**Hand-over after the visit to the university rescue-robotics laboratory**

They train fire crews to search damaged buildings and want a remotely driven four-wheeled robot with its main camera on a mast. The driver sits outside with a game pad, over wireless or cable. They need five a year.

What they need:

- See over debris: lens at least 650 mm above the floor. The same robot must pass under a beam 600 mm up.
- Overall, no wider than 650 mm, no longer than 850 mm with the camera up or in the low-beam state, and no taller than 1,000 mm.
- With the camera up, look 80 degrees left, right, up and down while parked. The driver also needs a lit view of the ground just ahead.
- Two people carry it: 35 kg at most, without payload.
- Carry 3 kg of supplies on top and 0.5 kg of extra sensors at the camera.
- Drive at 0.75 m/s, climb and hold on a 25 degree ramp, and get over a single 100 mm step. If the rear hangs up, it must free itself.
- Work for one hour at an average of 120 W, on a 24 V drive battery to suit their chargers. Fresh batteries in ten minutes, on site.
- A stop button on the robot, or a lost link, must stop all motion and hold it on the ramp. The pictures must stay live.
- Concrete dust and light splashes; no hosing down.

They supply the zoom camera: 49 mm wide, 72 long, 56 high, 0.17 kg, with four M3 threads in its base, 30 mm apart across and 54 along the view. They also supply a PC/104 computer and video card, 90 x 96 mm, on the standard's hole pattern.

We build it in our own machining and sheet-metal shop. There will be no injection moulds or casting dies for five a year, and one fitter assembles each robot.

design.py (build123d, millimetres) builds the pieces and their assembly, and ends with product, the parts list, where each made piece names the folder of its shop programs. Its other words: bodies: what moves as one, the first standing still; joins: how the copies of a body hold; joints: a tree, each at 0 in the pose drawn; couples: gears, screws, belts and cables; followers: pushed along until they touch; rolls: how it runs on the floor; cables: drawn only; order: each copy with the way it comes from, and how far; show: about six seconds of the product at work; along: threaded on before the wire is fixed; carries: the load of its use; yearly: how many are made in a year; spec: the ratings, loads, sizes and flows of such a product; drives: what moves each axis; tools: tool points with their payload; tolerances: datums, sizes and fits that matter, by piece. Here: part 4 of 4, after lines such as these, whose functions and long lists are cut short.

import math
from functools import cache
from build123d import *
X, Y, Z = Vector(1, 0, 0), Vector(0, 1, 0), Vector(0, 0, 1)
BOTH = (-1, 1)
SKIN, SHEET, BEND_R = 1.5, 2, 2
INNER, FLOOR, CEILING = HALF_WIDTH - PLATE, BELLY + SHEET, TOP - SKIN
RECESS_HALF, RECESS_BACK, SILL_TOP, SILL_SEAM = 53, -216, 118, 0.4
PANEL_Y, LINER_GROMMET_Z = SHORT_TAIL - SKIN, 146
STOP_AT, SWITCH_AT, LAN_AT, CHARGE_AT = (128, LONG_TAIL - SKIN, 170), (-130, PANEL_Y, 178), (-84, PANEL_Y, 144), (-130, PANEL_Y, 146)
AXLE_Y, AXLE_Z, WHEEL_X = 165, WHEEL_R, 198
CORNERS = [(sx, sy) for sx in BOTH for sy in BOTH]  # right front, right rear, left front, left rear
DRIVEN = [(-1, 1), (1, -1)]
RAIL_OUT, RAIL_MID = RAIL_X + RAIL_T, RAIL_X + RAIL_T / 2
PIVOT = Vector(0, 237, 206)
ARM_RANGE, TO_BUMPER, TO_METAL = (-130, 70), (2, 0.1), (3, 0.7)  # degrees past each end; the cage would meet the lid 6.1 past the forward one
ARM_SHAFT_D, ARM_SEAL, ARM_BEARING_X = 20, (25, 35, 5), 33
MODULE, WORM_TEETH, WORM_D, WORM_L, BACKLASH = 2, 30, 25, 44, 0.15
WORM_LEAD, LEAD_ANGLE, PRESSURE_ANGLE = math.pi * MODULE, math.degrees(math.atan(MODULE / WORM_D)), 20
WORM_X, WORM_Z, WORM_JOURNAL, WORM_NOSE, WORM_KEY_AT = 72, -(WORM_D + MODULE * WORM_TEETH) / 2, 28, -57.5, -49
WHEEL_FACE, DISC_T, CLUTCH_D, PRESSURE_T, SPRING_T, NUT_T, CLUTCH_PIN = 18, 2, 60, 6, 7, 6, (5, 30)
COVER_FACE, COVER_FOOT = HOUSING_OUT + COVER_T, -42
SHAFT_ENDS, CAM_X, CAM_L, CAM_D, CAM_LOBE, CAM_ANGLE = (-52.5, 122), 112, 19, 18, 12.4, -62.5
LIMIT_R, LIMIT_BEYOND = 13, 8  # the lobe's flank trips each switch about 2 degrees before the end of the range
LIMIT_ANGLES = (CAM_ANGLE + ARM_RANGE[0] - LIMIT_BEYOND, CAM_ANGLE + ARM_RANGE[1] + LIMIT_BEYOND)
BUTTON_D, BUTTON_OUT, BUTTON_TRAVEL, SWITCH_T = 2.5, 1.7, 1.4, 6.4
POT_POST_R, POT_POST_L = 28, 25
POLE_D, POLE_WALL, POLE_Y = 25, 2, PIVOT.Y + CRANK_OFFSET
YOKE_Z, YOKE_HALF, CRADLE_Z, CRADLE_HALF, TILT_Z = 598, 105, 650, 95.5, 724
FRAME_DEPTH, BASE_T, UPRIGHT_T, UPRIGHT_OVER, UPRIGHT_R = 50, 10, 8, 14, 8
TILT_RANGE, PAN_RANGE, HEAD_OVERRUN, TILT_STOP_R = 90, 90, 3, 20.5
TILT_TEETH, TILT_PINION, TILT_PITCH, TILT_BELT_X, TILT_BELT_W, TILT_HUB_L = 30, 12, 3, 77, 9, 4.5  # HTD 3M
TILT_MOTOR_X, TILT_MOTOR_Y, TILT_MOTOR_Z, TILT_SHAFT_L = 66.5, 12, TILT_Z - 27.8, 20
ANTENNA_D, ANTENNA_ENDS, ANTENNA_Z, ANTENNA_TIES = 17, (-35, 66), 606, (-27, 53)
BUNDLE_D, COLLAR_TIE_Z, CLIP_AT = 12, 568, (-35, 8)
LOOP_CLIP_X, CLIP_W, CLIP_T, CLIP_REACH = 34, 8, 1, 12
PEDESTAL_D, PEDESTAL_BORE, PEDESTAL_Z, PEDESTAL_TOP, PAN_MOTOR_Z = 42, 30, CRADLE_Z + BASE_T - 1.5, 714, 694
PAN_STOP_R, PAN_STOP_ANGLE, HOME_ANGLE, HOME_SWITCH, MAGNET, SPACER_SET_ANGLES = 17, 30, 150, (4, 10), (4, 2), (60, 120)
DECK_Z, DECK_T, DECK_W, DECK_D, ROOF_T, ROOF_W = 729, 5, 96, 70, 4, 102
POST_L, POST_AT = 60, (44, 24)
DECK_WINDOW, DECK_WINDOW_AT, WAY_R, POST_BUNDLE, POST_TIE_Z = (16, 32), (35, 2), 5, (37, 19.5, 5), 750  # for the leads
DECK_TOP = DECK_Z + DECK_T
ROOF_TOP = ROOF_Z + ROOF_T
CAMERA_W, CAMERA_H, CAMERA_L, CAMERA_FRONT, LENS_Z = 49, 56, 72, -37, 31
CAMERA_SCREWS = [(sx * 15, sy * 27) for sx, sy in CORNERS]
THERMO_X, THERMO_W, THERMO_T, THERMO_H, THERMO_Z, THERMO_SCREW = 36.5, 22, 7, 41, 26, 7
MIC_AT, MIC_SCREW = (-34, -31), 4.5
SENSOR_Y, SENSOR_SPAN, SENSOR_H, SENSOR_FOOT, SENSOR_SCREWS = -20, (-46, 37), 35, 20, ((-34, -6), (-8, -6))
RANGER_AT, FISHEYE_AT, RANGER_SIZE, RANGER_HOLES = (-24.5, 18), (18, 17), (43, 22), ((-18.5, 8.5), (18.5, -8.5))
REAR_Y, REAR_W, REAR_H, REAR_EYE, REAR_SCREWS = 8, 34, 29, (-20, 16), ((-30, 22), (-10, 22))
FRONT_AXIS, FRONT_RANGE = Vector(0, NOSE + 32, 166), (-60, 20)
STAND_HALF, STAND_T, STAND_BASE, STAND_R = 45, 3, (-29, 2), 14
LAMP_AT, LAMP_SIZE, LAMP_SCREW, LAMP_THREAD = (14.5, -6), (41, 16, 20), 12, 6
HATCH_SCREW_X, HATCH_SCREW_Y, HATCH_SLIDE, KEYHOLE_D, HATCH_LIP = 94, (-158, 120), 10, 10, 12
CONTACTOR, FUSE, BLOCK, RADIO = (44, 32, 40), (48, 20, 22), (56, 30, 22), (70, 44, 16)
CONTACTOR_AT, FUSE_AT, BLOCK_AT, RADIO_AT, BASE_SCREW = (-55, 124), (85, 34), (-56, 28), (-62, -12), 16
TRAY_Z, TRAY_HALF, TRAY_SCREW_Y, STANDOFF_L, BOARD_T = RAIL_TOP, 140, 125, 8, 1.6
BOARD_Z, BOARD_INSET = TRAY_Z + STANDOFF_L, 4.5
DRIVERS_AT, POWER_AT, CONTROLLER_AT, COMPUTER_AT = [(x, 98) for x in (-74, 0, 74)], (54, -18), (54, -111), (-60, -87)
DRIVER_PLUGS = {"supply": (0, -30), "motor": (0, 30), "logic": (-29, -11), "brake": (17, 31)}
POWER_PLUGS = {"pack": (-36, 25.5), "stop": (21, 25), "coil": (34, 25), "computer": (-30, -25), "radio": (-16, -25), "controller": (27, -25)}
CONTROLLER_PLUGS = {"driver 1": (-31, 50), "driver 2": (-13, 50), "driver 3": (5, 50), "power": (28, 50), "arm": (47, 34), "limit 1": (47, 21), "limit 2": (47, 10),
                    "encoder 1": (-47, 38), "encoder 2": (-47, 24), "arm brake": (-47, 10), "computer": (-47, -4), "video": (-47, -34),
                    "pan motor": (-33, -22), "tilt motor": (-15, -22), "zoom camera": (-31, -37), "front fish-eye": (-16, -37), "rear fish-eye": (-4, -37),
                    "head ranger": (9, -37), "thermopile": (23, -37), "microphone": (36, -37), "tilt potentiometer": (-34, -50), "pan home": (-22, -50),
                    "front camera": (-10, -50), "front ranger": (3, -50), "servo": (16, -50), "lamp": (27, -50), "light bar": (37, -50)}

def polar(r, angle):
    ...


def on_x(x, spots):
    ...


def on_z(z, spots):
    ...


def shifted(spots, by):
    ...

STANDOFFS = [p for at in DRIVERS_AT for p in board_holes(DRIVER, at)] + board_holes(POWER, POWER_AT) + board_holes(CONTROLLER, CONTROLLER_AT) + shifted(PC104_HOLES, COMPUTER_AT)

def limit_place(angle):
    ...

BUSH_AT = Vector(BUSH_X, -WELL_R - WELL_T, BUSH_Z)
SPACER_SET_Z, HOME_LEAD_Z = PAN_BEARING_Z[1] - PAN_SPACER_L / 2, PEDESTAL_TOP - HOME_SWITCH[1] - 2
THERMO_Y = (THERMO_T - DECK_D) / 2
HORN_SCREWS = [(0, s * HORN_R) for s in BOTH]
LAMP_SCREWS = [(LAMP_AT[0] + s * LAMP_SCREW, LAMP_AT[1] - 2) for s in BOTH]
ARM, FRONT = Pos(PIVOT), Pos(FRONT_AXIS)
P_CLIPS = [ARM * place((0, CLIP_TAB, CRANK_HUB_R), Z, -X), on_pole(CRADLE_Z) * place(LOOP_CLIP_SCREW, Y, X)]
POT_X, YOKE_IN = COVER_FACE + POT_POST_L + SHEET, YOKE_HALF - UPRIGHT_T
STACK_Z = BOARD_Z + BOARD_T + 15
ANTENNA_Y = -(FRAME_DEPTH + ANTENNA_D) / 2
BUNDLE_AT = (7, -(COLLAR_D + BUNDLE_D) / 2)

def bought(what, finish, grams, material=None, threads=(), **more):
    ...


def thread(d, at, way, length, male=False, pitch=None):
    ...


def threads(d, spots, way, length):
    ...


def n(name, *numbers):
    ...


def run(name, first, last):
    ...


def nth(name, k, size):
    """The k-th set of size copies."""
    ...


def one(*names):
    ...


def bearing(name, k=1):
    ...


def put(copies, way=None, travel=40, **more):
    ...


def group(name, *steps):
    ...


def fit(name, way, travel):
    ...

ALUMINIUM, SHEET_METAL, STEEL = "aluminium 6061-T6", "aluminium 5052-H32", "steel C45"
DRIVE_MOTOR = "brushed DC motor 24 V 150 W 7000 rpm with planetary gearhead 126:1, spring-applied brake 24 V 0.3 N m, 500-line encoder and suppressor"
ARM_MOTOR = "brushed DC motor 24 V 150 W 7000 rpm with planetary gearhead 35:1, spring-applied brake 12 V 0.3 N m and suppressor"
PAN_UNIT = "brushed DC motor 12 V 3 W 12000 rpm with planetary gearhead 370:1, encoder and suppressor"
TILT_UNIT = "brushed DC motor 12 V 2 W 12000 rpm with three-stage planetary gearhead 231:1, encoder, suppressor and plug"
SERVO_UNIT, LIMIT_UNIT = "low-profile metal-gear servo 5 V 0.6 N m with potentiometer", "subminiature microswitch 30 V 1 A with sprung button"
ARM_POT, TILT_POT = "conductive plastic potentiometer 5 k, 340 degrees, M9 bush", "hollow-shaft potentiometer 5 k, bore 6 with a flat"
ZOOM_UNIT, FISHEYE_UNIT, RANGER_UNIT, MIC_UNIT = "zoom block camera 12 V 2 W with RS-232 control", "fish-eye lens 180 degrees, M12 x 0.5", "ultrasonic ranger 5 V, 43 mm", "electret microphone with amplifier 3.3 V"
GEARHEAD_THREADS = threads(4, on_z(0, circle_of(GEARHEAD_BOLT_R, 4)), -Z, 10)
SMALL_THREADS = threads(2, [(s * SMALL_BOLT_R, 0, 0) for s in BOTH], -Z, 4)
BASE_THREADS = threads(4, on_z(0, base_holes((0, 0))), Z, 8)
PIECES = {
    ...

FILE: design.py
    **{name: bought(f"edge grommet strip for {wall} mm plate, cut to length", "black rubber", grams, "rubber EPDM")
       for name, wall, grams in (("Long tray grommet", SHEET, 1.5), ("Short tray grommet", SHEET, 0.5), ("Deck grommet", DECK_T, 1))},
    "Pack pad": bought("self-adhesive foam pad 90 x 30 x 6", "black foam", 2, "foam"),  # drawn as the strap squeezes it
    "Friction disc": bought("sintered bronze friction disc 20 x 60 x 2", "bronze", 35, "sintered bronze"),
    "Disc springs": bought("three nested disc springs DIN 2093 A40, pressed 0.65 from free", "blackened steel", 49, "spring steel"),
    "Locknut": bought("self-locking shaft nut KM4, M20 x 1", "steel", 20, STEEL, [thread(ARM_SHAFT_D, (0, 0, 0), Z, NUT_T, pitch=1)]),
    "Drive gearmotor": bought(DRIVE_MOTOR, "dark grey paint", 940, STEEL, GEARHEAD_THREADS), "Drive gearmotor shaft": bought(DRIVE_MOTOR, "steel", 38, STEEL),
    "Arm gearmotor": bought(ARM_MOTOR, "dark grey paint", 910, STEEL, GEARHEAD_THREADS), "Arm gearmotor shaft": bought(ARM_MOTOR, "steel", 30, STEEL),
    "Pan gearmotor": bought(PAN_UNIT, "steel", 48, STEEL, SMALL_THREADS), "Pan gearmotor shaft": bought(PAN_UNIT, "steel", 1, STEEL),
    "Tilt gearmotor": bought(TILT_UNIT, "black paint", 48, STEEL), "Tilt gearmotor shaft": bought(TILT_UNIT, "steel", 1, STEEL), "Tilt gearmotor plug": bought(TILT_UNIT, "white plastic", 0.4, "PA6"),
    "Servo": bought(SERVO_UNIT, "black plastic", 42, "PA6-GF30"),
    "Servo horn": bought(SERVO_UNIT, "aluminium", 3, ALUMINIUM, threads(2, on_x(STAND_T - STAND_HALF, HORN_SCREWS), X, 2.5)),
    "Arm potentiometer": bought(ARM_POT, "#2e7d4f plastic", 16, "PBT-GF30", [thread(9, (0, 0, 0), -Z, 6, True, 0.75)]), "Arm potentiometer shaft": bought(ARM_POT, "steel", 4, STEEL),
    "Tilt potentiometer": bought(TILT_POT, "#9db87a plastic", 9, "PBT-GF30"), "Tilt potentiometer rotor": bought(TILT_POT, "white plastic", 1, "acetal (POM)"),
    "Limit switch": bought(LIMIT_UNIT, "black plastic", 2, "PBT-GF30"), "Limit switch button": bought(LIMIT_UNIT, "#c0281e plastic", 0.1, "acetal (POM)"),
    **{name: bought(f"panel nut M{d} x {pitch}", "nickel", round(d * height / 18, 1), "brass C360", [thread(d, (0, 0, 0), Z, height, pitch=pitch)])
       for name, d, pitch, height in (("Pot nut", 9, 0.75, 2), ("Large panel nut", 16, 1, 3), ("Small panel nut", 12, 0.75, 3))},
    **{name: bought(f"hexagon spacer M3 x {length}, male and female", "brass", length / 6, "brass C360", [thread(3, (0, 0, 0), -Z, 6, True), thread(3, (0, 0, length), -Z, 7)])
       for name, length in (("Pot post", POT_POST_L), ("Stack post", 15))},
    "Camera post": bought("round spacer 6 x 60, M3 at both ends", "aluminium", 4.3, ALUMINIUM, [thread(3, (0, 0, 0), Z, 8), thread(3, (0, 0, POST_L), -Z, 8)]),
    "Zoom camera": bought(ZOOM_UNIT, "#26262e plastic", 165, "ABS", threads(3, on_z(0, CAMERA_SCREWS), Z, 6)), "Zoom camera glass": bought(ZOOM_UNIT, "#1c2260 plastic", 4, "glass"),
    "Fisheye camera": bought("cased board camera 12 V 1 W, M12 lens mount", "black plastic", 12, "ABS", [thread(12, (0, 0, 0), -Z, 7, pitch=0.5)]),
    "Fisheye lens": bought(FISHEYE_UNIT, "chrome", 8, ALUMINIUM, [thread(12, (0, 0, 4), -Z, SHEET + 9, True, 0.5)]), "Fisheye lens glass": bought(FISHEYE_UNIT, "#3a3f58 plastic", 2, "glass"),
    "Lens ring": bought("lens lock ring M12 x 0.5", "chrome", 1, ALUMINIUM, [thread(12, (0, 0, 0), Z, 3, pitch=0.5)]),
    "Ultrasonic ranger": bought(RANGER_UNIT, "#5f9a68 plastic", 5, "FR4"), "Ultrasonic transducer": bought(RANGER_UNIT, "aluminium", 2, ALUMINIUM),
    "Thermopile": bought("infrared thermopile sensor 5 V, 9 mm can", "nickel", 2, "stainless steel 304"),
    "Microphone": bought(MIC_UNIT, "#e0c020 plastic", 6, "ABS", threads(3, [(s * MIC_SCREW, 0, 0) for s in BOTH], Z, 6)), "Microphone windscreen": bought(MIC_UNIT, "black foam", 0.3, "foam"),
    "Board camera": bought("pinhole board camera 12 V 1 W", "#26262e plastic", 5, "ABS"),
    "LED bar": bought("light bar, three white LEDs 12 V 0.3 W", "#e8e2b0 plastic", 2, "PC"),
    "Lamp": bought("LED lamp panel 12 V 1 W", "white plastic", 12, "PC", threads(2, on_z(0, shifted(LAMP_SCREWS, [-v for v in LAMP_AT])), -Z, LAMP_THREAD)),
    "Cable clip": bought("self-adhesive cable clip 4.5 mm", "white plastic", 0.4, "PA6"),
    "Antenna": bought("2.4 GHz stick antenna with lead", "white plastic", 22, "ABS"),
    **{name: bought("cable tie 2.5 mm", "black plastic", 0.3, "PA6", flexible=True) for name in ("Antenna tie", "Post tie")}, "Collar tie": bought("cable tie 3.5 mm", "black plastic", 1, "PA6", flexible=True),
    "Motor pack": bought("NiMH battery pack 24 V 8 Ah with thermal cut-out, keyed plug and a charging lead fused at 5 A", "#2d6a4f plastic", 2900, "PVC"),
    "Logic pack": bought("NiMH battery pack 18 V 3 Ah with thermal cut-out, 5 A fuse and keyed plug", "#2d6a4f plastic", 800, "PVC"),
    "Contactor": bought("DC contactor 24 V 50 A, coil 12 V 2 W", "black plastic", 110, "PBT-GF30", BASE_THREADS),
    "Fuse holder": bought("fuse holder with blade fuse 32 V 30 A", "#c0281e plastic", 30, "PA6", BASE_THREADS),
    "Distribution block": bought("distribution block 32 V 60 A with three blade fuses of 15 A and a negative bus", "#d8d2c0 plastic", 60, "PA6", BASE_THREADS),
    "Wireless bridge": bought("wireless LAN bridge with Ethernet switch 5 V 3 W, external antenna", "#c8c8cc plastic", 70, "ABS", BASE_THREADS),
    "Computer": bought("PC/104 computer 5 V 8 W with RS-232 and Ethernet", "#1f6b3a plastic", 120, "FR4"), "Capture board": bought("PC/104 four-channel video capture board 5 V 2 W", "#1f6b3a plastic", 70, "FR4"),
    **{name: bought(what, finish, grams, "PBT-GF30", [thread(d, (0, 0, 0), -Z, 10, True, pitch)]) for name, what, finish, grams, d, pitch in (
        ("Stop button", "latching emergency stop button 30 V 3 A, 16 mm", "#c0281e plastic", 18, 16, 1), ("LAN socket", "sealed Ethernet panel socket, 16 mm", "black plastic", 14, 16, 1),
        ("Main switch", "latching main switch 30 V 6 A, 12 mm", "black plastic", 8, 12, 0.75), ("Charging socket", "four-pole charging socket 30 V 5 A, 12 mm", "nickel", 9, 12, 0.75))},
}

WHEEL_NAMES = ["right front", "right rear", "left front", "left rear"]
WHEEL_JOINTS = ["right front wheel", "right drive", "left drive", "left rear wheel"]


def wheel_body(k):
    singles = ("Axle", "Wall bearing inner ring", "Rail bearing inner ring", "Pulley", "Pulley key", "Pulley screw, thread lock", "Hub", "Hub key", "Hub screw, thread lock", "Wheel", "Wheel plate", "Tyre", "Dome", "Dome ring")
    copies = [f"{name}-{k}" for name in singles] + nth("Wheel bolt", k, 5) + nth("Dome insert", k, 5) + nth("Dome screw", k, 5)
    return copies + (n("Drive gearmotor shaft", k - 1) + n("Drive key", k - 1) if CORNERS[k - 1] in DRIVEN else [])


BODIES = {
    "hull": one("Floor pan"),
    **{name: wheel_body(k) for k, name in enumerate(WHEEL_NAMES, 1)},
    **{f"limit button {k}": n("Limit switch button", k) for k in (1, 2)},
    "worm": one("Worm", "Coupling", "Coupling screw", "Arm gearmotor shaft") + n("Worm bearing inner ring", 1, 2) + n("Motor key", 1, 2),
    "arm": one("Arm shaft", "Crank", "Crank key", "Stop pin", "Cross pin", "Pinch bolt", "Worm wheel", "Pressure plate", "Clutch pin", "Disc springs", "Switch cam", "Arm potentiometer shaft",
               "Pole", "Pole plug", "Collar", "Collar set screw", "Collar tie", "Yoke base", "Lower hoop", "Upper hoop", "Antenna", "Tilt potentiometer", "Tilt pulley", "Tilt pulley screw", "Tilt bearing outer ring", "Harness clip", "Clip screw")
    + [c for name in ("Arm bearing inner ring", "Seal sleeve", "Friction disc", "Locknut", "Cam screw", "Collar pinch bolt", "Yoke upright", "Cage bar", "Cross tie", "Tie screw", "Antenna tie", "Tilt pot screw") for c in n(name, 1, 2)]
    + [c for name in ("Collar bolt", "Gusset", "Cage screw", "Hoop screw", "Upright dowel") for c in run(name, 1, 4)] + run("Gusset screw", 1, 16) + n("Tilt stub", 2) + n("Stub screw", 3, 4) + n("Tilt bearing inner ring", 2),
    "cradle": one("Cradle base", "Cable clip", "Tilt bracket", "Tilt pinch screw", "Tilt gearmotor", "Tilt gearmotor plug", "Pinion bearing outer ring", "Tilt belt", "Pedestal", "Pan gearmotor",
                  "Pan spacer", "Pan stop pin", "Home switch", "Tilt stub", "Tilt bearing inner ring", "Tilt potentiometer rotor")
    + [c for name in ("Cradle upright", "Tilt stop pin", "Tilt bracket screw", "Small motor screw", "Stub screw", "Pan bearing outer ring", "Pan spacer screw") for c in n(name, 1, 2)]
    + run("Gusset", 5, 8) + run("Gusset screw", 17, 32) + run("Upright dowel", 5, 8) + run("Cradle screw", 1, 4) + n("Tilt bearing outer ring", 2) + n("Harness clip", 2) + n("Clip screw", 2),
    "tilt motor": one("Tilt gearmotor shaft", "Tilt motor pulley", "Pinion bearing inner ring") + n("Tilt pulley screw", 2),
    "head": one("Pan gearmotor shaft", "Snap ring", "Home magnet", "Pan hub", "Pan screw", "Camera deck", "Deck grommet", "Post tie", "Zoom camera", "Zoom camera glass", "Thermopile block", "Thermopile", "Microphone",
                "Microphone windscreen", "Camera roof", "Sensor plate", "Rear camera bracket", "Ultrasonic ranger") + run("Camera screw", 1, 12)
    + [c for name in ("Deck screw", "Camera post", "Roof screw", "Bracket screw") for c in run(name, 1, 4)]
    + [c for name in ("Pan bearing inner ring", "Fisheye camera", "Fisheye lens", "Fisheye lens glass", "Lens ring", "Ultrasonic transducer", "Sensor screw") for c in n(name, 1, 2)],
    "front camera": one("Front carrier", "Servo", "Pivot pin", "Pivot bearing inner ring", "Lamp", "Front plate", "Board camera", "LED bar") + run("Servo screw", 1, 4) + n("Lamp screw", 1, 2)
    + n("Front plate screw", 1, 2) + n("Ultrasonic ranger", 2) + n("Ultrasonic transducer", 3, 4) + run("Sensor screw", 3, 8),
}


def pressed(name, k, outside, inside):
    # An outer ring is no more than a push fit in its H7 bore; all rings go in with retaining compound
    return [[f"{name} outer ring-{k}", outside, "press"], [f"{name} inner ring-{k}", inside, "press"]]


JOINS = [
    *[[c, "Floor pan-1", "press"] for c in run("Tail nut", 1, 4) + run("Hatch nut", 1, 6)], *[[c, "Battery hatch-1", "press"] for c in run("Strap nut", 1, 8)],
    *[[c, "Tray-1", "press"] for c in run("Standoff", 1, len(STANDOFFS))],
    *[join for k in range(1, 5) for join in (
        *pressed("Wall bearing", k, f"Bearing housing-{k}", f"Axle-{k}"), *pressed("Rail bearing", k, f"Rail-{(k + 1) // 2}", f"Axle-{k}"),
        [f"Axle seal-{k}", f"Bearing housing-{k}", "press"], [f"Tyre-{k}", f"Wheel-{k}", "press"], [f"Dome-{k}", f"Dome ring-{k}", "glue"],
        *[[c, f"Dome ring-{k}", "press"] for c in nth("Dome insert", k, 5)])],
    *pressed("Arm bearing", 1, "Arm cheek-1", "Arm shaft-1"), *pressed("Arm bearing", 2, "Worm housing-1", "Arm shaft-1"),
    *pressed("Worm bearing", 1, "Worm housing-1", "Worm-1"), *pressed("Worm bearing", 2, "Worm housing-1", "Worm-1"),
    *pressed("Tilt bearing", 1, "Yoke upright-1", "Tilt stub-1"), *pressed("Tilt bearing", 2, "Cradle upright-2", "Tilt stub-2"),
    *pressed("Pan bearing", 1, "Pedestal-1", "Pan hub-1"), *pressed("Pan bearing", 2, "Pedestal-1", "Pan hub-1"), ["Snap ring-1", "Pan hub-1", "snap"],
    *pressed("Pinion bearing", 1, "Tilt bracket-1", "Tilt gearmotor shaft-1"), ["Tilt gearmotor-1", "Tilt bracket-1", "clamp"],
    ["Pan stop pin-1", "Pedestal-1", "press"], ["Home switch-1", "Pedestal-1", "glue"], ["Home magnet-1", "Pan hub-1", "glue"], ["Post tie-1", "Camera post-4", "tie"],
    *[[f"Tilt stop pin-{k}", f"Cradle upright-{k}", "press"] for k in (1, 2)],
    *[[c, base, "press"] for k, base in enumerate(one("Yoke base", "Cradle base"), 1) for c in nth("Upright dowel", k, 4)],
    *[[c, bar, "press"] for k, bar in enumerate(one("Tail bar", "Arm bar"), 1) for c in nth("Block dowel", k, 2)],
    *pressed("Pivot bearing", 1, "Pivot block-1", "Pivot pin-1"),
    ["Arm seal-1", "Arm cheek-1", "press"], ["Arm seal-2", "Worm housing-1", "press"], ["Cover seal-1", "Housing cover-1", "press"], ["End cap-1", "Arm cheek-1", "press"],
    ["Worm cap-1", "Worm housing-1", "press"],
    ["Bumper-1", "Arm cheek-1", "glue"], ["Bumper-2", "Arm cheek-1", "glue"], ["Stop pin-1", "Crank-1", "press"], ["Cross pin-1", "Crank-1", "press"], ["Clutch pin-1", "Arm shaft-1", "press"],
    ["Pole-1", "Crank-1", "clamp"], ["Pole plug-1", "Pole-1", "press"], ["Pole-1", "Collar-1", "clamp"], ["Cable clip-1", "Cradle base-1", "glue"],
    *[[tie, held, "tie"] for tie in n("Antenna tie", 1, 2) for held in one("Antenna", "Yoke base")], ["Collar tie-1", "Collar-1", "tie"],
    *[[f"Fisheye lens glass-{k}", f"Fisheye lens-{k}", "glue"] for k in (1, 2)], ["Thermopile-1", "Thermopile block-1", "glue"], ["Pivot pin-1", "Front carrier-1", "press"],
    ["Pack pad-1", "Motor pack strap-1", "glue"], ["Pack pad-2", "Logic pack strap-1", "glue"],
]

JOINTS = [
    *[{"name": joint, "type": "hinge", "on": "hull", "moves": body, "at": [sx * WHEEL_X, sy * AXLE_Y, AXLE_Z], "axis": [1, 0, 0]} for joint, body, (sx, sy) in zip(WHEEL_JOINTS, WHEEL_NAMES, CORNERS)],
    {"name": "arm pitch", "type": "hinge", "on": "hull", "moves": "arm", "at": list(PIVOT), "axis": [1, 0, 0], "range": list(ARM_RANGE)},
    {"name": "worm", "type": "hinge", "on": "hull", "moves": "worm", "at": list(PIVOT + (WORM_X, 0, WORM_Z)), "axis": [0, 1, 0]},
    {"name": "head tilt", "type": "hinge", "on": "arm", "moves": "cradle", "at": [0, POLE_Y, TILT_Z], "axis": [1, 0, 0], "range": [-TILT_RANGE, TILT_RANGE]},
    {"name": "tilt motor", "type": "hinge", "on": "cradle", "moves": "tilt motor", "at": [TILT_BELT_X, POLE_Y + TILT_MOTOR_Y, TILT_MOTOR_Z], "axis": [1, 0, 0]},
    {"name": "head pan", "type": "hinge", "on": "cradle", "moves": "head", "at": [0, POLE_Y, PEDESTAL_TOP], "axis": [0, 0, 1], "range": [-PAN_RANGE, PAN_RANGE]},
    {"name": "front tilt", "type": "hinge", "on": "hull", "moves": "front camera", "at": list(FRONT_AXIS), "axis": [1, 0, 0], "range": list(FRONT_RANGE)},
    *[{"name": f"limit {k}", "type": "slide", "on": "hull", "moves": f"limit button {k}", "at": list(PIVOT + (COVER_FACE + SWITCH_T / 2, *polar(LIMIT_R, a))), "axis": [0, *polar(1, a)], "range": [0, BUTTON_TRAVEL]}
      for k, a in enumerate(LIMIT_ANGLES, 1)],
]


def motor_steps(k, name, copy, way):
    """A gearmotor with its key and flange; way: where its shaft points."""
    return group(f"motor {k}", put([f"{name}-{copy}", f"{name} shaft-{copy}"]), put(one("Motor key"), Z, 10) if k == 3 else put(n("Drive key", k), -Z, 10), put(n("Motor flange", k), way), put(nth("Gearhead screw, thread lock", k, 4), way, 20))

def side_steps(k, plate):
    """A tube backs the wall bearing's inner ring while the axle is pressed in; the seal follows, over a sleeve that covers keyseat and cross hole."""
    out, corners = X * BOTH[k - 1], (2 * k - 1, 2 * k)
    steps = []
    for c in corners:
        steps += [group(f"housing {c}", put(n("Bearing housing", c)), put(bearing("Wall bearing", c), -out, 20)),
                  group(f"axle {c}", put(n("Axle", c)), put(n("Pulley key", c), Z, 15), put(n("Pulley", c), out, 90), put(n("Pulley screw, thread lock", c), Z, 25))]
    steps += [motor_steps(k, "Drive gearmotor", k, out),
              group(f"rail {k}", put(n("Rail", k)), *[put(bearing("Rail bearing", c), out, 15) for c in corners], put(n("Idler bush", k), out), put(n("Idler washer", k), -out, 10), put(n("Idler bolt", k), -out, 30),
                    *[put(n("Idler bearing", b), out, 30) for b in corners], put(n("Idler end washer", k), out, 10), put(n("Idler screw, thread lock", k), out, 20))]
    return steps + [group(
        f"side {k}", put(one(plate)), *[step for c in corners for step in (fit(f"housing {c}", out, 25), put(nth("Housing screw", c, 4), out, 15), fit(f"axle {c}", -out, 70))],
        put(n("Axle seal", *corners), out, 50), put(nth("Spacer", k, 4), -out, 10), put(nth("Spacer screw", 2 * k - 1, 4), out, 25), put(n("Drive belt", k), in_place="wound"), fit(f"rail {k}", -out, 50),
        put(nth("Spacer screw", 2 * k, 4), -out, 25), fit(f"motor {k}", -out, 40), put(nth("Flange screw", k, 4), -out, 20), put(n("Hub key", *corners), Z, 10))]


def wheel_steps(k):
    out = X * CORNERS[k - 1][0]
    return [group(f"dome {k}", put(n("Dome ring", k)), put(nth("Dome insert", k, 5), -out, 10), put(n("Dome", k), out, 20)),
            group(f"wheel {k}", put(n("Wheel", k)), put(n("Tyre", k), out, 40), put(n("Hub", k), -out, 30), put(n("Wheel plate", k), out, 15), put(nth("Wheel bolt", k, 5), out, 25), fit(f"dome {k}", out, 20), put(nth("Dome screw", k, 5), -out, 30)),
            fit(f"wheel {k}", out, 60), put(n("Hub screw, thread lock", k), Z, 25)]


def gusset_steps(*numbers):
    return [step for k in numbers for way in [Y * BOTH[(k - 1) % 2]] for step in (put(n("Gusset", k), way, 10), put(nth("Gusset screw", k, 4), way, 15))]


# The belts are endless. A drive belt is laid over its pulleys before rail and idler go on, the tilt belt over its two pulleys
# while they are still loose; idler and bracket then tension them
CAM_SIDE = Vector(0, *polar(-1, CAM_ANGLE))
ORDER = [
    group("clutch", put(one("Arm shaft")), put(n("Friction disc", 1), X, 70), put(one("Worm wheel"), X, 70), put(n("Friction disc", 2), X, 50), put(one("Clutch pin"), -Y, 25),
          put(one("Pressure plate"), X, 50), put(one("Disc springs"), X, 40), put(n("Locknut", 1), X, 35)),
    group("cheek", put(one("Arm cheek")), put(bearing("Arm bearing", 1), -X, 30), put(n("Arm seal", 1), X, 10), put(n("Bumper", 1, 2), X, 10)),
    group("crank", put(one("Crank")), put(one("Stop pin"), -X, 20), put(one("Pole"), Z, 50), put(one("Pole plug"), -Z, 12), put(one("Cross pin"), X, 45), put(one("Pinch bolt"), X, 40)),
    group("cover", put(one("Housing cover")), put(one("Cover seal"), X, 10), put(n("Limit switch", 1, 2) + n("Limit switch button", 1, 2), X, 10), put(run("Limit screw", 1, 4), X, 20), put(n("Pot post", 1, 2), X, 10)),
    group("potentiometer", put(one("Pot plate")), put(one("Arm potentiometer", "Arm potentiometer shaft"), X, 25), put(one("Pot nut"), -X, 20)),
    motor_steps(3, "Arm gearmotor", 1, Y),
    group("worm", put(one("Worm")), put(bearing("Worm bearing", 2), -Y, 35), put(n("Motor key", 2), Z, 10), put(one("Coupling"), -Y, 25), put(one("Coupling screw"), -Z, 10)),
    group("arm drive", put(one("Worm housing")), put(bearing("Arm bearing", 2), X, 80), put(n("Arm seal", 2), -X, 10), put(bearing("Worm bearing", 1), -Y, 95), fit("clutch", X, 170),
          put(["@worm"], -Y, 95, lead=WORM_LEAD, at=list(PIVOT + (WORM_X, 0, WORM_Z))), put(one("Worm cap"), Y, 15), put(one("Worm shims"), -Y, 45),
          put(one("Coupling housing"), -Y, 45), fit("motor 3", -Y, 35), put(run("Motor bolt", 1, 4), -Y, 50),
          fit("cover", X, 25), put(run("Cover screw", 1, 4), X, 20), put(one("Switch cam"), X, 35), fit("potentiometer", X, 25), put(n("Pot plate screw", 1, 2), X, 10), put(n("Cam screw", 1, 2), CAM_SIDE, 10),
          put(n("Seal sleeve", 2), -X, 90), put(one("Crank key"), -Y, 10), fit("crank", -X, 80), put(n("Seal sleeve", 1), -X, 40), fit("cheek", -X, 40), put(n("Locknut", 2), -X, 20), put(one("End cap"), -X, 10),
          put(one("Tail bar"), -Z, 30), put(run("Foot bolt", 1, 4), -Z, 30), put(one("Arm bar"), -Y, 20), put(run("Top bolt", 1, 4), -Y, 30),
          put(n("Block dowel", 1, 2), -Z, 30), put(n("Block dowel", 3, 4), -Y, 30), put(one("Well liner"), -Y, 50), put(n("Well screw", 1, 2), -Y, 15)),
    *side_steps(1, "Short side plate"), *side_steps(2, "Long side plate"),
    group("tray", put(one("Tray")), put(run("Standoff", 1, len(STANDOFFS)), -Z, 12), put(one("Long tray grommet", "Short tray grommet"), Z, 10),
          put(one("Fuse holder", "Distribution block", "Wireless bridge"), Z, 10), put(run("Base screw", 3, 8), -Z, 15),
          put(run("Motor driver", 1, 3) + one("Power board", "Controller board", "Computer"), Z, 10), put(run("Stack post", 1, 4), Z, 15), put(one("Capture board"), Z, 10), put(run("Board screw", 1, len(STANDOFFS)), Z, 12)),
    group("front carrier", put(one("Front carrier")), put(one("Servo", "Servo horn"), -X, 30), put(run("Servo screw", 1, 4), -X, 15), put(one("Lamp"), -Z, 20), put(n("Lamp screw", 1, 2), Z, 10),
          put(one("Front plate"), Z, 10), put(n("Front plate screw", 1, 2), Z, 10), put(n("Ultrasonic ranger", 2) + n("Ultrasonic transducer", 3, 4), -Y, 15), put(one("Board camera", "LED bar"), -Y, 15), put(run("Sensor screw", 3, 8), -Y, 15)),
    group("pivot block", put(one("Pivot block")), put(bearing("Pivot bearing"), -X, 10)),
    group("front camera", put(one("Front stand")), fit("front carrier", Z, 40), put(n("Horn screw", 1, 2), -X, 10), put(one("Pivot pin"), X, 15), fit("pivot block", X, 10), put(n("Pivot screw", 1, 2), X, 12)),
    group("pan hub", put(one("Pan hub")), put(one("Home magnet"), -Z, 25), put(bearing("Pan bearing", 2), -Z, 20), put(one("Pan spacer"), -Z, 20), put(bearing("Pan bearing", 1), -Z, 15), put(one("Snap ring"), -Z, 5)),
    group("pedestal", put(one("Pedestal")), put(one("Pan gearmotor", "Pan gearmotor shaft"), -Z, 70), put(n("Small motor screw", 1, 2), Z, 30), put(one("Pan stop pin", "Home switch"), Z, 15), fit("pan hub", Z, 30),
          *[put(n("Pan spacer screw", k), Vector(polar(1, a)), 12) for k, a in enumerate(SPACER_SET_ANGLES, 1)], put(one("Pan screw"), -Y, 30)),
    group("tilt belt", put(one("Tilt pulley", "Tilt motor pulley")), put(one("Tilt belt"), in_place="wound")),
    group("tilt motor", put(one("Tilt bracket")), put(bearing("Pinion bearing"), -X, 35), fit("tilt belt", Z, 30), put(one("Tilt gearmotor", "Tilt gearmotor shaft", "Tilt gearmotor plug"), -X, 35),
          put(one("Tilt pinch screw"), Z, 22), put(n("Tilt pulley screw", 2), -Y, 20)),
    *[group(f"lens {k}", put(n("Fisheye lens", k) + n("Fisheye lens glass", k)), put(n("Lens ring", k), Y * -s, 15)) for k, s in enumerate(BOTH, 1)],
    group("roof", put(one("Camera roof")), put(one("Sensor plate", "Rear camera bracket"), Z, 10), put(run("Bracket screw", 1, 4), Z, 10), put(n("Fisheye camera", 1, 2), Z, 40),
          fit("lens 1", -Y, 15), fit("lens 2", Y, 15)),
    group("pan head", fit("pedestal", None, 0), put(one("Camera deck"), Z, 10), put(run("Deck screw", 1, 4), Z, 15), put(one("Deck grommet"), Z, 10), put(run("Camera post", 1, 4) + one("Thermopile block"), Z, 10), put(one("Thermopile"), -Y, 15),
          put(one("Zoom camera", "Zoom camera glass"), Z, 70), put(one("Microphone", "Microphone windscreen"), -Y, 20), put(run("Camera screw", 1, 12), -Z, 15), fit("roof", Z, 10), put(run("Roof screw", 1, 4), Z, 45),
          put(one("Ultrasonic ranger") + n("Ultrasonic transducer", 1, 2), -Y, 15), put(n("Sensor screw", 1, 2), -Y, 15), put(one("Post tie"), in_place="tied")),
    group("tilt stub", put(n("Tilt stub", 2)), put(bearing("Tilt bearing", 2), -X, 25)),
    group("cradle", put(one("Cradle base")), put(run("Upright dowel", 5, 8), Z, 10), put(n("Cradle upright", 1, 2), Z, 15), *gusset_steps(5, 6, 7, 8), put(n("Tilt stop pin", 1), -X, 12), put(n("Tilt stop pin", 2), X, 12),
          fit("tilt motor", Z, 90), put(n("Tilt stub", 1), -X, 10), fit("tilt stub", X, 30), put(n("Stub screw", 1), -Y, 25), put(n("Stub screw", 2), Y, 25),
          put(n("Tilt pulley screw", 1), -Y, 10), put(n("Tilt bracket screw", 1, 2), -Z, 20), fit("pan head", Z, 90), put(run("Cradle screw", 1, 4), -Z, 20),
          put(one("Cable clip"), Z, 10), put(n("Harness clip", 2), Y, 10), put(n("Clip screw", 2), Y, 12)),
    group("collar", put(one("Collar")), put(one("Yoke base"), Z, 10), put(run("Collar bolt", 1, 4), Z, 25), put(run("Upright dowel", 1, 4), Z, 10)),
    group("yoke upright", put(n("Yoke upright", 1)), put(bearing("Tilt bearing", 1), X, 10)),
    group("mast", fit("cradle", None, 0), fit("yoke upright", -X, 30), put(n("Yoke upright", 2), X, 15), put(n("Stub screw", 3), -Y, 25), put(n("Stub screw", 4), Y, 25), fit("collar", -Z, 20), *gusset_steps(1, 2, 3, 4),
          put(one("Tilt potentiometer", "Tilt potentiometer rotor"), -X, 20), put(n("Tilt pot screw", 1, 2), -X, 15), put(n("Cage bar", 1), -X, 20), put(n("Cage screw", 1, 2), -X, 25), put(n("Cage bar", 2), X, 20), put(n("Cage screw", 3, 4), X, 25),
          put(one("Lower hoop"), Z, 20), put(n("Cross tie", 2), path=[[0, 0, -8], [0, -80, 0]]), put(one("Upper hoop"), Z, 20), put(n("Cross tie", 1), Z, 15), put(n("Tie screw", 1), Z, 20), put(n("Tie screw", 2), -Z, 20),
          put(n("Hoop screw", 1, 2), -X, 10), put(n("Hoop screw", 3, 4), X, 10), put(one("Antenna"), -Y, 20), put(n("Antenna tie", 1, 2), in_place="tied")),
    *[group(f"strap {k}", put(one(name)), put(n("Pack pad", k), -Z, 80)) for k, name in enumerate(("Motor pack strap", "Logic pack strap"), 1)],
    group("hatch", put(one("Battery hatch")), put(run("Strap nut", 1, 8), -Z, 10), put(run("Pack stop", 1, 3), Z, 10), put(run("Base screw", 9, 14), -Z, 15),
          put(one("Motor pack", "Logic pack"), Z, 20), fit("strap 1", Z, 80), fit("strap 2", Z, 80), put(run("Strap screw, thread lock", 1, 8), Z, 15)),
    put(one("Floor pan")), put(run("Tail nut", 1, 4), -Y, 10), put(run("Hatch nut", 1, 6), Z, 10),
    put(one("Stop button"), Y, 35), put(one("Large panel nut"), -Y, 30),
    put(one("Nose bar", "Middle bar"), Z, 20), fit("arm drive", Z, 150), put(run("Floor screw", 1, 9), -Z, 15),
    put(one("LAN socket", "Main switch", "Charging socket"), Y, 35), put(n("Large panel nut", 2) + n("Small panel nut", 1, 2), -Y, 30),
    fit("side 1", -X, 230), put(n("Middle bar", 2), Z, 20), put(nth("Frame screw", 1, 5), -X, 20), fit("side 2", X, 230), put(nth("Frame screw", 2, 5), X, 20), put(one("Service plug"), X, 12),
    put(n("Skid", 1, 2), -Z, 10), put(run("Skid screw", 1, 6), -Z, 35), put(n("Skid gusset", 1, 2), -Y, 10), put(n("Skid gusset screw", 1, 2), -Y, 15),
    put(one("Contactor"), Z, 140), put(n("Base screw", 1, 2), -Z, 15), fit("tray", Z, 70), put(run("Tray screw", 1, 4), Z, 15),
    put(one("Recess liner"), Z, 140), put(n("Liner screw", 1, 2), -Y, 15), put(one("Liner grommet"), -Y, 10), fit("front camera", -Y, 90), put(n("Stand screw", 1, 2), Z, 15),
    fit("mast", Z, 80), put(n("Collar pinch bolt", 1, 2), X, 35), put(one("Collar set screw"), -Y, 20), put(one("Collar tie"), in_place="tied"),
    put(one("Harness clip"), Z, 40), put(one("Clip screw"), Z, 40), put(one("Harness bush"), -Y, 15),  # the leads' plugs pass the liner's hole one by one, before the split bush closes it
    put(one("Lid"), path=[[0, 0, 140], [0, -650, 0]]), put(n("Lid screw", 1, 2), -Y, 12), put(run("Lid screw", 3, 7), Y, 12),
    put(run("Lashing eye", 1, 4), Z, 10), put(run("Lashing eye screw", 1, 4), Z, 20),
    *[step for k in range(1, 5) for step in wheel_steps(k)],
    put(run("Hatch screw", 1, 6), -Z, 15), put(["@hatch"], path=[[0, HATCH_SLIDE, 0], [0, 0, -90]]),
]


def cable(d, colour, start, end, *legs, hull=()):
    """start, end: the ways that it runs at its two ends; legs: each body with the points that move with it."""
    bodies, points = zip(*[(body, Vector(p)) for body, leg in (("hull", hull), *legs) for p in leg])
    ways = [start, *[((b - a).normalized() + (c - b).normalized()).normalized() for a, b, c in zip(points, points[1:], points[2:])], end]
    return {"d": d, "finish": f"{colour} rubber", "through": [[body, [round(v, 1) for v in p], [round(v, 2) for v in way]] for body, p, way in zip(bodies, points, ways)]}


def strand(line, r, angle):
    """The points of one lead in a bundle that runs along line."""
    line, side, points = [Vector(p) for p in line], X, []
    for before, here, after in zip(line[:1] + line, line, line[1:] + line[-1:]):
        way = (after - before).normalized()
        side = (side - way * side.dot(way)).normalized()
        u, v = polar(r, angle)
        points.append(here + side * u + way.cross(side) * v)
    return points


def plug(at, spot):
    return Vector(*at, BOARD_Z + BOARD_T + 6) + Vector(spot)


def terminal(at, name, pole=0):
    x, y = DRIVER_PLUGS[name]
    return Vector(*at, BOARD_Z + BOARD_T + 4) + (x + pole * 2.54, y + math.copysign(5, y), 0)


def stud(at, top, length, count, k):
    return Vector(at[0] + (k - (count - 1) / 2) * length / (count + 0.5), at[1], top + 4)


def arm_lead(k, name, end, cradle, **after):
    """The k-th lead of the arm's harness, from its own plug on the controller through both clips."""
    points, start = strand(HARNESS + TILT_LOOP, 4.5 if k else 1.5, 40 * k), CONTROLLER_PLUG[name]
    return cable(3, "black", Z, end, ("hull", [start, start + (-2, 6, 15), (8 + 3 * k, -96, 228), *points[:HARNESS_FAST]]), ("arm", points[HARNESS_FAST:len(HARNESS)]),
                 ("cradle", points[len(HARNESS):] + cradle), *after.items())


def front_lead(k, colour, name, end, *points, sag=()):
    """points: from the front camera's axis; sag: likewise, the slack behind the stand, which the camera takes up when it looks up."""
    start = CONTROLLER_PLUG[name] + X * (2 * k - 1) * (name == "lamp")
    return cable(2.4, colour, Z, end, ("hull", [start, start + (-2, -7, 12), *strand(FRONT_HARNESS, 2.6, 60 * k), *[FRONT_AXIS + p for p in sag]]), ("front camera", [FRONT_AXIS + p for p in points]))


def tip_lead(k, name, end, *points):
    """Round a slack bow, through the deck's window and the post's tie, to a part of the head."""
    way = strand(TIP_HARNESS, 3 if k > 4 else 0, 72 * k)
    return arm_lead(k, name, end, way[:2], head=way[2:] + list(points))


def motor_lead(at, end, *points):
    """Two cores of 1.5 mm2 from a driver."""
    return [cable(3, colour, Y, end, hull=[terminal(at, "motor", pole), *strand(points, 1.6, 90 - 90 * pole)]) for colour, pole in (("black", -1), ("red", 1))]


POWER_PLUG, CONTROLLER_PLUG = ({name: plug(at, spot) for name, spot in plugs.items()} for at, plugs in ((POWER_AT, POWER_PLUGS), (CONTROLLER_AT, CONTROLLER_PLUGS)))
FUSE_STUDS, CONTACTOR_STUDS = ([stud(at, foot + size[2], size[0], 2, k) for k in (0, 1)] for at, foot, size in ((FUSE_AT, TRAY_Z + SHEET, FUSE), (CONTACTOR_AT, FLOOR, CONTACTOR)))
BLOCK_STUDS = [stud(BLOCK_AT, TRAY_Z + SHEET + BLOCK[2], BLOCK[0], 5, k) for k in range(5)]  # plus, three fused ways, minus
LIMIT_ENDS = [(ARM * limit_place(a) * Pos(10, 0, SWITCH_T / 2)).position for a in LIMIT_ANGLES]
CRANK_CLIP, LOOP_CLIP = ((at * Pos(-CLIP_REACH, 0, BUNDLE_D / 2 + CLIP_T)).position for at in P_CLIPS)
HARNESS = [(-4, -50, 232), (-4, 40, 234), (3, 105, 232), (10, 140, 219), *[PIVOT + BUSH_AT + Y * y for y in (-9, 3, 12)],
           (13, 191, 202), (13, 196, 184), (0, 201, 175), (-13, 206, 184), (-13, 208, 204), (-4, 213, 221), (8, 223, 230), CRANK_CLIP - Y * 7, CRANK_CLIP + Y * 7,  # slack for the arm's range
           (16, 260, 232), (19.5, 271, 236), (19.5, 276, 250), (19.5, 274, 272), (17, 262, 296),
           (2, 254, 318), (-30, 256, 337), (-54, 282, 354), (-64, 298, 381), (-61, 296, 410), (-43, 272, 446), (-16, 247, 482), (5, 244, 508), (11, 244, 538),
           (BUNDLE_AT[0], POLE_Y + BUNDLE_AT[1], COLLAR_TIE_Z), (11, 241, 586), (27, 241, 591), (45, 250, 584), (61, 268, 565), (78, 282, 543), (97, 292, 531), (115, 302, 542),
           (123, 307, 562), (115, 311, 584), (100, 314, 604), (72, 318, 620)]
# The leads of the arm's harness lie in a black spiral wrap, on which the bush and the clips grip; they are drawn bare
HARNESS_FAST = 7  # so many of its points stay with the hull; the crank's clip leads it beside the pole, clear of the slot's edge when the arm folds
TILT_LOOP = [(44, 313, 630), LOOP_CLIP - Z * 9, LOOP_CLIP + Z * 7]
TIP_HARNESS = [(38, 319, 677), (46, 341, 695), (44, 324, 716), (37, 292, 719), (35, 281, 731), (36, 288, 742), (POST_BUNDLE[0], POLE_Y + POST_BUNDLE[1], POST_TIE_Z + 2)]
FRONT_HARNESS = [(34, -182, 208), (8, -195, 172), (0, -206, 149), (0, RECESS_BACK, LINER_GROMMET_Z), (0, -229, 143)]
HOME_WAY = Vector(polar(1, HOME_ANGLE))
HOME_END = Vector(0, POLE_Y, HOME_LEAD_Z) + HOME_WAY * PAN_STOP_R
AERIAL_LEAD = strand(HARNESS, 1.5, 180)

# Supply rails
#   24 V, 30 A: motor pack - fuse - contactor - distribution block, with a 15 A fuse for each of the three motor drivers, on cores of 1.5 mm2
#   18 V, 4 A: logic pack with its own fuse - main switch - fuse and reverse guard on the power board
#   12 V, 3.5 A: power board - controller - cameras, lamp, light bar (both switched)
#   RUN, 12 V, 2 A: that rail - stop button - watchdog's switch on the power board - contactor coil, brake switches, arm brake, head motors' bridges, the servo's converter
#   5 V, 3 A: power board - computer, capture board, wireless bridge
#   5 V, 2 A: the controller's converter - encoders, rangers, thermopile, home switch; its 3.3 V - potentiometers, microphone
# Drives
#   left drive, right drive, arm: motor drivers 1, 2, 3, each held to 10 A by its own comparator; the wheel drives' encoders to the controller's plugs encoder 1, 2
#   both wheel brakes: 24 V, 0.25 A from the brake plugs of drivers 1 and 2; their springs close them without RUN
#   arm brake: 12 V, 0.5 A from RUN, switched by the controller while the arm moves; its spring closes it without RUN
#   head tilt, head pan: bridges on the controller; motor and encoder in one lead each of the arm's harness
#   front tilt: pulse output of the controller, in the front harness
# Inputs
#   arm potentiometer and both limit switches: the controller's plugs arm, limit 1, limit 2
#   tilt potentiometer, pan home switch, both rangers, thermopile, microphone: a plug each on the controller
#   zoom camera: supply, video and its RS-232 pair on one plug; fish-eye and front cameras: a plug each; all four video signals go on by one lead to the capture board
#   computer: RS-232 to the controller; antenna and LAN socket: the wireless bridge
#   stop button: breaks RUN, so that all six drives lose their supply and the wheels are braked, while the cameras stay live
# On each board, plugs of one series and size have one pin-out, so that a swapped lead does no harm
# No plug of the arm's harness is wider than 12, so each passes the well liner's hole, and the mast comes off with its leads whole
# The packs' leads have 100 mm to spare, so that the hatch comes down before they are unplugged; they are drawn taut
CABLES = [
    cable(4, "red", Y, -Z, hull=[(42, -3, 150), (43, 18, 156), (45, 33, 178), (46, 36, 204), (54, 36, 226), (67, 35, 231), FUSE_STUDS[0]]),
    cable(4, "red", Z, -Z, hull=[FUSE_STUDS[1], (84, 41, 234), (46, 43, 234), (22, 39, 218), (16, 38, 194), (6, 54, 177), (-18, 100, 174), (-36, 120, 176), CONTACTOR_STUDS[1]]),
    cable(4, "red", Z, -Z, hull=[CONTACTOR_STUDS[0], (-72, 108, 176), (-94, 70, 177), (-100, 49, 192), (-99, 42, 218), (-88, 33, 231), BLOCK_STUDS[0]]),
    cable(4, "black", Y, -Z, hull=[(22, -3, 168), (16, 16, 170), (0, 31, 178), (-8, 34, 195), (-13, 33, 220), (-26, 30, 231), BLOCK_STUDS[4]]),
    *[cable(3, colour, Z, Y, hull=[post, post + (lean, 9, 9 + k), terminal(at, "supply", pole) + (-lean, -12, 7), terminal(at, "supply", pole)])
      for k, (at, lean) in enumerate(zip(DRIVERS_AT, (-3, 10, 14))) for colour, post, pole in (("red", BLOCK_STUDS[1 + k], -1), ("black", BLOCK_STUDS[4], 1))],
    *motor_lead(DRIVERS_AT[0], -Z, (-80, 153, 196), (-96, 146, 179), (-103, 110, 168), (-102, 20, 170), (-98, -110, 182), (-62, -154, 185), (-22, -163, 183), (-10, -AXLE_Y, 169)),
    *motor_lead(DRIVERS_AT[1], -Z, (2, 152, 200), (6, 163, 184), (8, AXLE_Y, 169)),
    *motor_lead(DRIVERS_AT[2], -X, (84, 152, 202), (102, 148, 184), (104, 110, 172), (104, 56, 165), (91, 40, 163.5)),
    cable(3, "blue", Z, -Z, hull=[plug(DRIVERS_AT[0], DRIVER_PLUGS["brake"]), (-60, 140, 217), (-74, 158, 204), (-94, 152, 185), (-104, 110, 175), (-102, 78, 176), (-102, 20, 176), (-102, -78, 174), (-101, -114, 176),
                                  (-66, -161, 184), (-34, -168, 182), (-25, -AXLE_Y, 168.5)]),  # left brake
    cable(3, "blue", Z, -Z, hull=[plug(DRIVERS_AT[1], DRIVER_PLUGS["brake"]), (19, 139, 215), (25, 154, 200), (25, AXLE_Y, 168.5)]),  # right brake
    *[cable(3.5, "grey", Z, -Z, hull=[start, start + (lean, -16, 18), (end.X - lean, -44, 222), end])
      for k, at, lean in zip((2, 3), DRIVERS_AT[1:], (4, 0)) for start, end in [(plug(at, DRIVER_PLUGS["logic"]), CONTROLLER_PLUG[f"driver {k}"])]],
    cable(3.5, "grey", Z, -Z, hull=[plug(DRIVERS_AT[0], DRIVER_PLUGS["logic"]), (-104, 70, 222), (-102, 16, 224), (-40, -20, 222), (17, -48, 222), CONTROLLER_PLUG["driver 1"]]),
    cable(3, "grey", Z, -Z, hull=[(-41, -AXLE_Y, 166), (-32, -160, 194), (-8, -140, 212), (-3, -92, 220), CONTROLLER_PLUG["encoder 1"]]),
    cable(3, "grey", Z, -Z, hull=[(41, AXLE_Y, 166), (41, 157, 196), (37, 136, 216), (36, 40, 226), (14, -70, 222), CONTROLLER_PLUG["encoder 2"]]),
    cable(3, "blue", -X, -Z, hull=[(53.5, 26, 163.5), (46, 24, 170), (38, 28, 184), (38, 29, 210), (38, 8, 229), (16, -86, 224), CONTROLLER_PLUG["arm brake"]]),
    cable(3, "grey", -Y, -Z, hull=[(POT_X + 7, PIVOT.Y - 11, PIVOT.Z), (142, 190, 210), (130, 130, 214), (118, -20, 218), (107, -62, 220), CONTROLLER_PLUG["arm"]]),
    cable(2, "grey", -Y, -Z, hull=[LIMIT_ENDS[0], (116, 196, 219), (116, 130, 218), (113, -20, 222), (106, -78, 219), CONTROLLER_PLUG["limit 1"]]),
    cable(2, "grey", Y, -Z, hull=[LIMIT_ENDS[1], (122, 267, 220), (130, 257, 222), (130, 232, 222), (123, 130, 220), (120, -20, 224), (107, -90, 219), CONTROLLER_PLUG["limit 2"]]),
    cable(4, "black", Y, -Z, hull=[(-16, 76.5, 146), (-12, 91, 156), (-6, 76, 174), (2, 44, 180), (3, 33, 200), (10, 20, 220), POWER_PLUG["pack"] + X * 2.5]),
    cable(4, "red", Y, -X, hull=[(-70, 76.5, 146), (-88, 92, 150), (-96, 120, 164), (-94, 156, 176), (-101, 194, 181), (-110, 207, 179), Vector(SWITCH_AT) + (5.2, -14, 0)]),
    cable(4, "red", Z, -Z, hull=[Vector(SWITCH_AT) + (0, -14, 5.2), (-127, 198, 204), (-118, 150, 214), (-114, 40, 220), (-90, 8, 230), (0, 7, 222), POWER_PLUG["pack"]]),
    cable(3, "yellow", -Y, -Z, hull=[Vector(STOP_AT) - Y * 26, (128, 250, 164), (130, 228, 163), (133, 210, 180), (132, 190, 199), (127, 130, 206), (117, 40, 210), (108, 12, 218), (86, 8, 219), POWER_PLUG["stop"]]),
    cable(3, "yellow", X, -Z, hull=[(CONTACTOR_AT[0] + CONTACTOR[0] / 2, CONTACTOR_AT[1], 140), (-18, 110, 152), (-2, 72, 170), (20, 40, 183), (28, 34, 202), (52, 24, 216), (78, 14, 219), POWER_PLUG["coil"]]),
    cable(3.5, "black", X, -Y, hull=[Vector(CHARGE_AT) + (5.2, -13, 0), (-106, 203, 138), (-96, 186, 122), (-92, 140, 120), (-93, 100, 122), (-74, 86, 124), (-66, 76.5, 126)]),
    cable(3.5, "black", -Z, -Y, hull=[Vector(CHARGE_AT) + (0, -13, -5.2), (-122, 201, 133), (-104, 192, 122), (-100, 140, 120), (-100, 70, 124), (-96, 18, 126), (-76, 4, 128), (-72, -3, 128)]),
    cable(4, "blue", -Y, -Z, hull=[Vector(LAN_AT) - Y * 22, (-76, 192, 156), (-66, 190, 186), (-58, 162, 218), (-54, 120, 232), (-56, 44, 237), (-68, 10, 230), (-72, -2, 208)]),
    cable(4, "blue", -X, X, hull=[(-97, -20, 202), (-114, -32, 203), (-116, -54, 202), (-105, -66, 199)]),
    cable(3, "red", Z, -X, hull=[POWER_PLUG["computer"], (12, -46, 217), (-4, -50, 206), (-15, -52, 199)]),
    cable(3, "red", Z, -X, hull=[POWER_PLUG["radio"], (22, -32, 220), (-8, -20, 208), (-27, -18, 201)]),
    cable(4, "grey", Z, -Z, hull=[POWER_PLUG["controller"], (81, -52, 219), CONTROLLER_PLUG["power"]]),
    cable(5, "yellow", Z, -Z, hull=[CONTROLLER_PLUG["video"], (4, -136, 224), (-8, -106, 235), (-20, -90, 236), (-24, -82, STACK_Z + BOARD_T + 8)]),
    cable(2.5, "green", Z, -Z, hull=[BLOCK_STUDS[4], (-46, 44, 229), (-100, 58, 218), (-114, 104, 208), (-RAIL_MID, TRAY_SCREW_Y, TRAY_Z + SHEET + 2.2)]),  # the frame's bond
    cable(2.5, "grey", Z, -X, hull=[CONTROLLER_PLUG["computer"], (-1, -116, 213), (-7, -117, 204), (-15, -118, 199)]),

    front_lead(0, "red", "lamp", Z, (-8, 0, -31), (0, -9, -28), (7, -7, -19), (4, -4, -9), sag=[(7, 30, -37), (6, 19, -44), (-2, 10, -39)]),
    front_lead(1, "white", "lamp", Z, (-6, 0, -28), (0, -7, -25), (3, -6, -18), (0, -4, -9), sag=[(2, 31, -38), (-1, 20, -45), (-6, 10, -35)]),
    front_lead(2, "black", "servo", Z, (-16, 8, -22), (-16, 8, -10), sag=[(-3, 33, -37), (-7, 25, -49), (-13, 13, -47), (-16, 8, -35)]),
    front_lead(3, "white", "front ranger", -X, (14, 32, -18), (24, 45, 6), (30, 36, 24), (39, 8, 23), (45, -4, 29), (40, -7, 36), (32, -7, 35)),
    front_lead(4, "black", "light bar", -Y, (-20, 35, -18), (-32, 45, 8), (-36, 30, 29), (-37, -6.4, 33)),
    front_lead(5, "black", "front camera", -Y, (-10, 34, -16), (-18, 45, 8), (-21, 30, 29), (-22, -6.4, 33)),

    arm_lead(0, "tilt motor", Z, [(39, 298, 673), (41, 282, 677), (41, 276, 685), (41, 276, TILT_MOTOR_Z - 3)]),
    arm_lead(1, "pan motor", -Y, [(27, 316, 670), (19, 317, 660), (14, 308, 644), (6, 293, 638), (0, POLE_Y + 5, 637)]),
    arm_lead(2, "tilt potentiometer", -Z, [(22, 306, 670), (-10, 299, 666), (CLIP_AT[0] + 9, POLE_Y + CLIP_AT[1] + 3, CRADLE_Z + BASE_T + 5), (CLIP_AT[0], POLE_Y + CLIP_AT[1], CRADLE_Z + BASE_T + 5),
                                           (-62, 274, 668), (-78, 263, 690), (-76, 267, 711), (-76, POLE_Y, TILT_Z)],  # it passes from cradle to yoke on the tilt axis
             arm=[(-75, POLE_Y, 742), (-83, POLE_Y, 755), (-101, POLE_Y, 756), (-112, POLE_Y, 747), (-112, POLE_Y, TILT_Z + 11)]),
    arm_lead(3, "pan home", -HOME_WAY, [(24, 308, 678), (0, 308, 690), (-20, 300, 700), HOME_END + HOME_WAY * 12, HOME_END]),
    tip_lead(4, "zoom camera", -X, (35, 296, 765), (CAMERA_W / 2, 296, 771)),
    tip_lead(5, "front fish-eye", -Y, (33, 291, 774), (30, 292, 792), (22, 288, 810), (FISHEYE_AT[0], 271, ROOF_TOP + FISHEYE_AT[1])),
    tip_lead(6, "rear fish-eye", -X, (33, 299, 776), (28, 296, 792), (12, 290, 808), (REAR_EYE[0] + 11, 277, ROOF_TOP + REAR_EYE[1])),
    tip_lead(7, "head ranger", -Y, (35, 287, 774), (30, 285, 792), (14, 281, 805), (-2, 271, 811), (-17, 263, 816), (RANGER_AT[0], POLE_Y + SENSOR_Y - 1.4, ROOF_TOP + RANGER_AT[1])),
    tip_lead(8, "thermopile", -Y, (37, 284, 765), (36.5, 265, 763), (THERMO_X, POLE_Y + THERMO_Y + THERMO_T / 2, DECK_TOP + THERMO_Z)),
    tip_lead(9, "microphone", -Y, (35, 303, 763), (27, 314, 765), (0, 316, 764), (-27, 314, 762), (-34, 298, 756), (-34, 270, 748), (MIC_AT[0], POLE_Y + MIC_AT[1] + 4, 746)),
    cable(3, "white", Z, X, ("hull", [(-40, -2, 208), (-28, 12, 232), (-20, 60, 238), *AERIAL_LEAD[2:HARNESS_FAST]]),
          ("arm", [*AERIAL_LEAD[HARNESS_FAST:17], (20, 266, 248), (21, 265, 272), *AERIAL_LEAD[20:31], (2, 237, 586), (-14, 238, 590), (-32, 240, 595), (-42, 241, 601), (ANTENNA_ENDS[0], POLE_Y + ANTENNA_Y, ANTENNA_Z)])),
]

product = {
    "name": "Four-wheel rescue robot with a camera arm",
    "yearly": 5,
    "pieces": PIECES, "bodies": BODIES, "joins": JOINS, "joints": JOINTS, "order": ORDER, "cables": CABLES,
    "couples": [
        {"follows": "right front wheel", "drive": "right drive", "between": ["Pulley-1", "Pulley-2"], "belt": "Drive belt-1"},
        {"follows": "left rear wheel", "drive": "left drive", "between": ["Pulley-4", "Pulley-3"], "belt": "Drive belt-2"},
        {"follows": "worm", "drive": "arm pitch", "ratio": -WORM_TEETH, "between": ["Worm-1", "Worm wheel-1"]},
        {"follows": "tilt motor", "drive": "head tilt", "ratio": -TILT_TEETH / TILT_PINION, "between": ["Tilt motor pulley-1", "Tilt pulley-1"], "belt": "Tilt belt-1"}],
    "followers": [{"joint": f"limit {k}", "between": [f"Limit switch button-{k}", "Switch cam-1"], "toward": -1} for k in (1, 2)],
    "rolls": {"along": [0, -1, 0], "wheels": [[joint, f"Tyre-{k}"] for k, joint in enumerate(WHEEL_JOINTS, 1)]},
    "drives": [
        {"joint": "right drive", "by": ["Drive gearmotor-1", "Drive gearmotor shaft-1"], "rated": 15, "peak": 25, "speed": 330, "brake": True},
        {"joint": "left drive", "by": ["Drive gearmotor-2", "Drive gearmotor shaft-2"], "rated": 15, "peak": 25, "speed": 330, "brake": True},
        {"joint": "arm pitch", "by": one("Arm gearmotor", "Arm gearmotor shaft"), "rated": 50, "peak": 80, "speed": 35, "brake": True},
        {"joint": "head tilt", "by": one("Tilt gearmotor", "Tilt gearmotor shaft"), "rated": 0.75, "peak": 1.1, "speed": 90},
        {"joint": "head pan", "by": one("Pan gearmotor", "Pan gearmotor shaft"), "rated": 0.5, "peak": 0.75, "speed": 90},
        {"joint": "front tilt", "by": one("Servo", "Servo horn"), "rated": 0.3, "peak": 0.6, "speed": 90}],
    "tolerances": {"together": [["Tail bar", "Arm cheek"], ["Tail bar", "Worm housing"], ["Arm bar", "Arm cheek"], ["Arm bar", "Worm housing"], ["Yoke base", "Yoke upright"], ["Cradle base", "Cradle upright"]]},
    "tools": [{"on": "Zoom camera-1", "at": [0, POLE_Y + CAMERA_FRONT, DECK_TOP + LENS_Z], "payload_kg": 0.5}],
    "carries": [{"on": one("Lid"), "newtons": 30}],
    "show": [{"move": {"roll": 400, "front tilt": -35}, "seconds": 1.5}, {"move": {"head pan": 70, "head tilt": 25}, "seconds": 1}, {"move": {"head pan": -70, "front tilt": 15}, "seconds": 1.6},
             {"move": {"arm pitch": -85, "head tilt": 80, "head pan": 0}, "seconds": 2.5}, {"move": {"arm pitch": 70, "head tilt": -70, "roll": 700}, "seconds": 4.4},
             {"move": {"arm pitch": 0, "head tilt": 0, "front tilt": 0, "roll": 0}, "seconds": 2}],
    "spec": {"size": [568, 710, 873], "grams": 25000, "volts": 24, "watts": 120, "run_hours": 1},
}
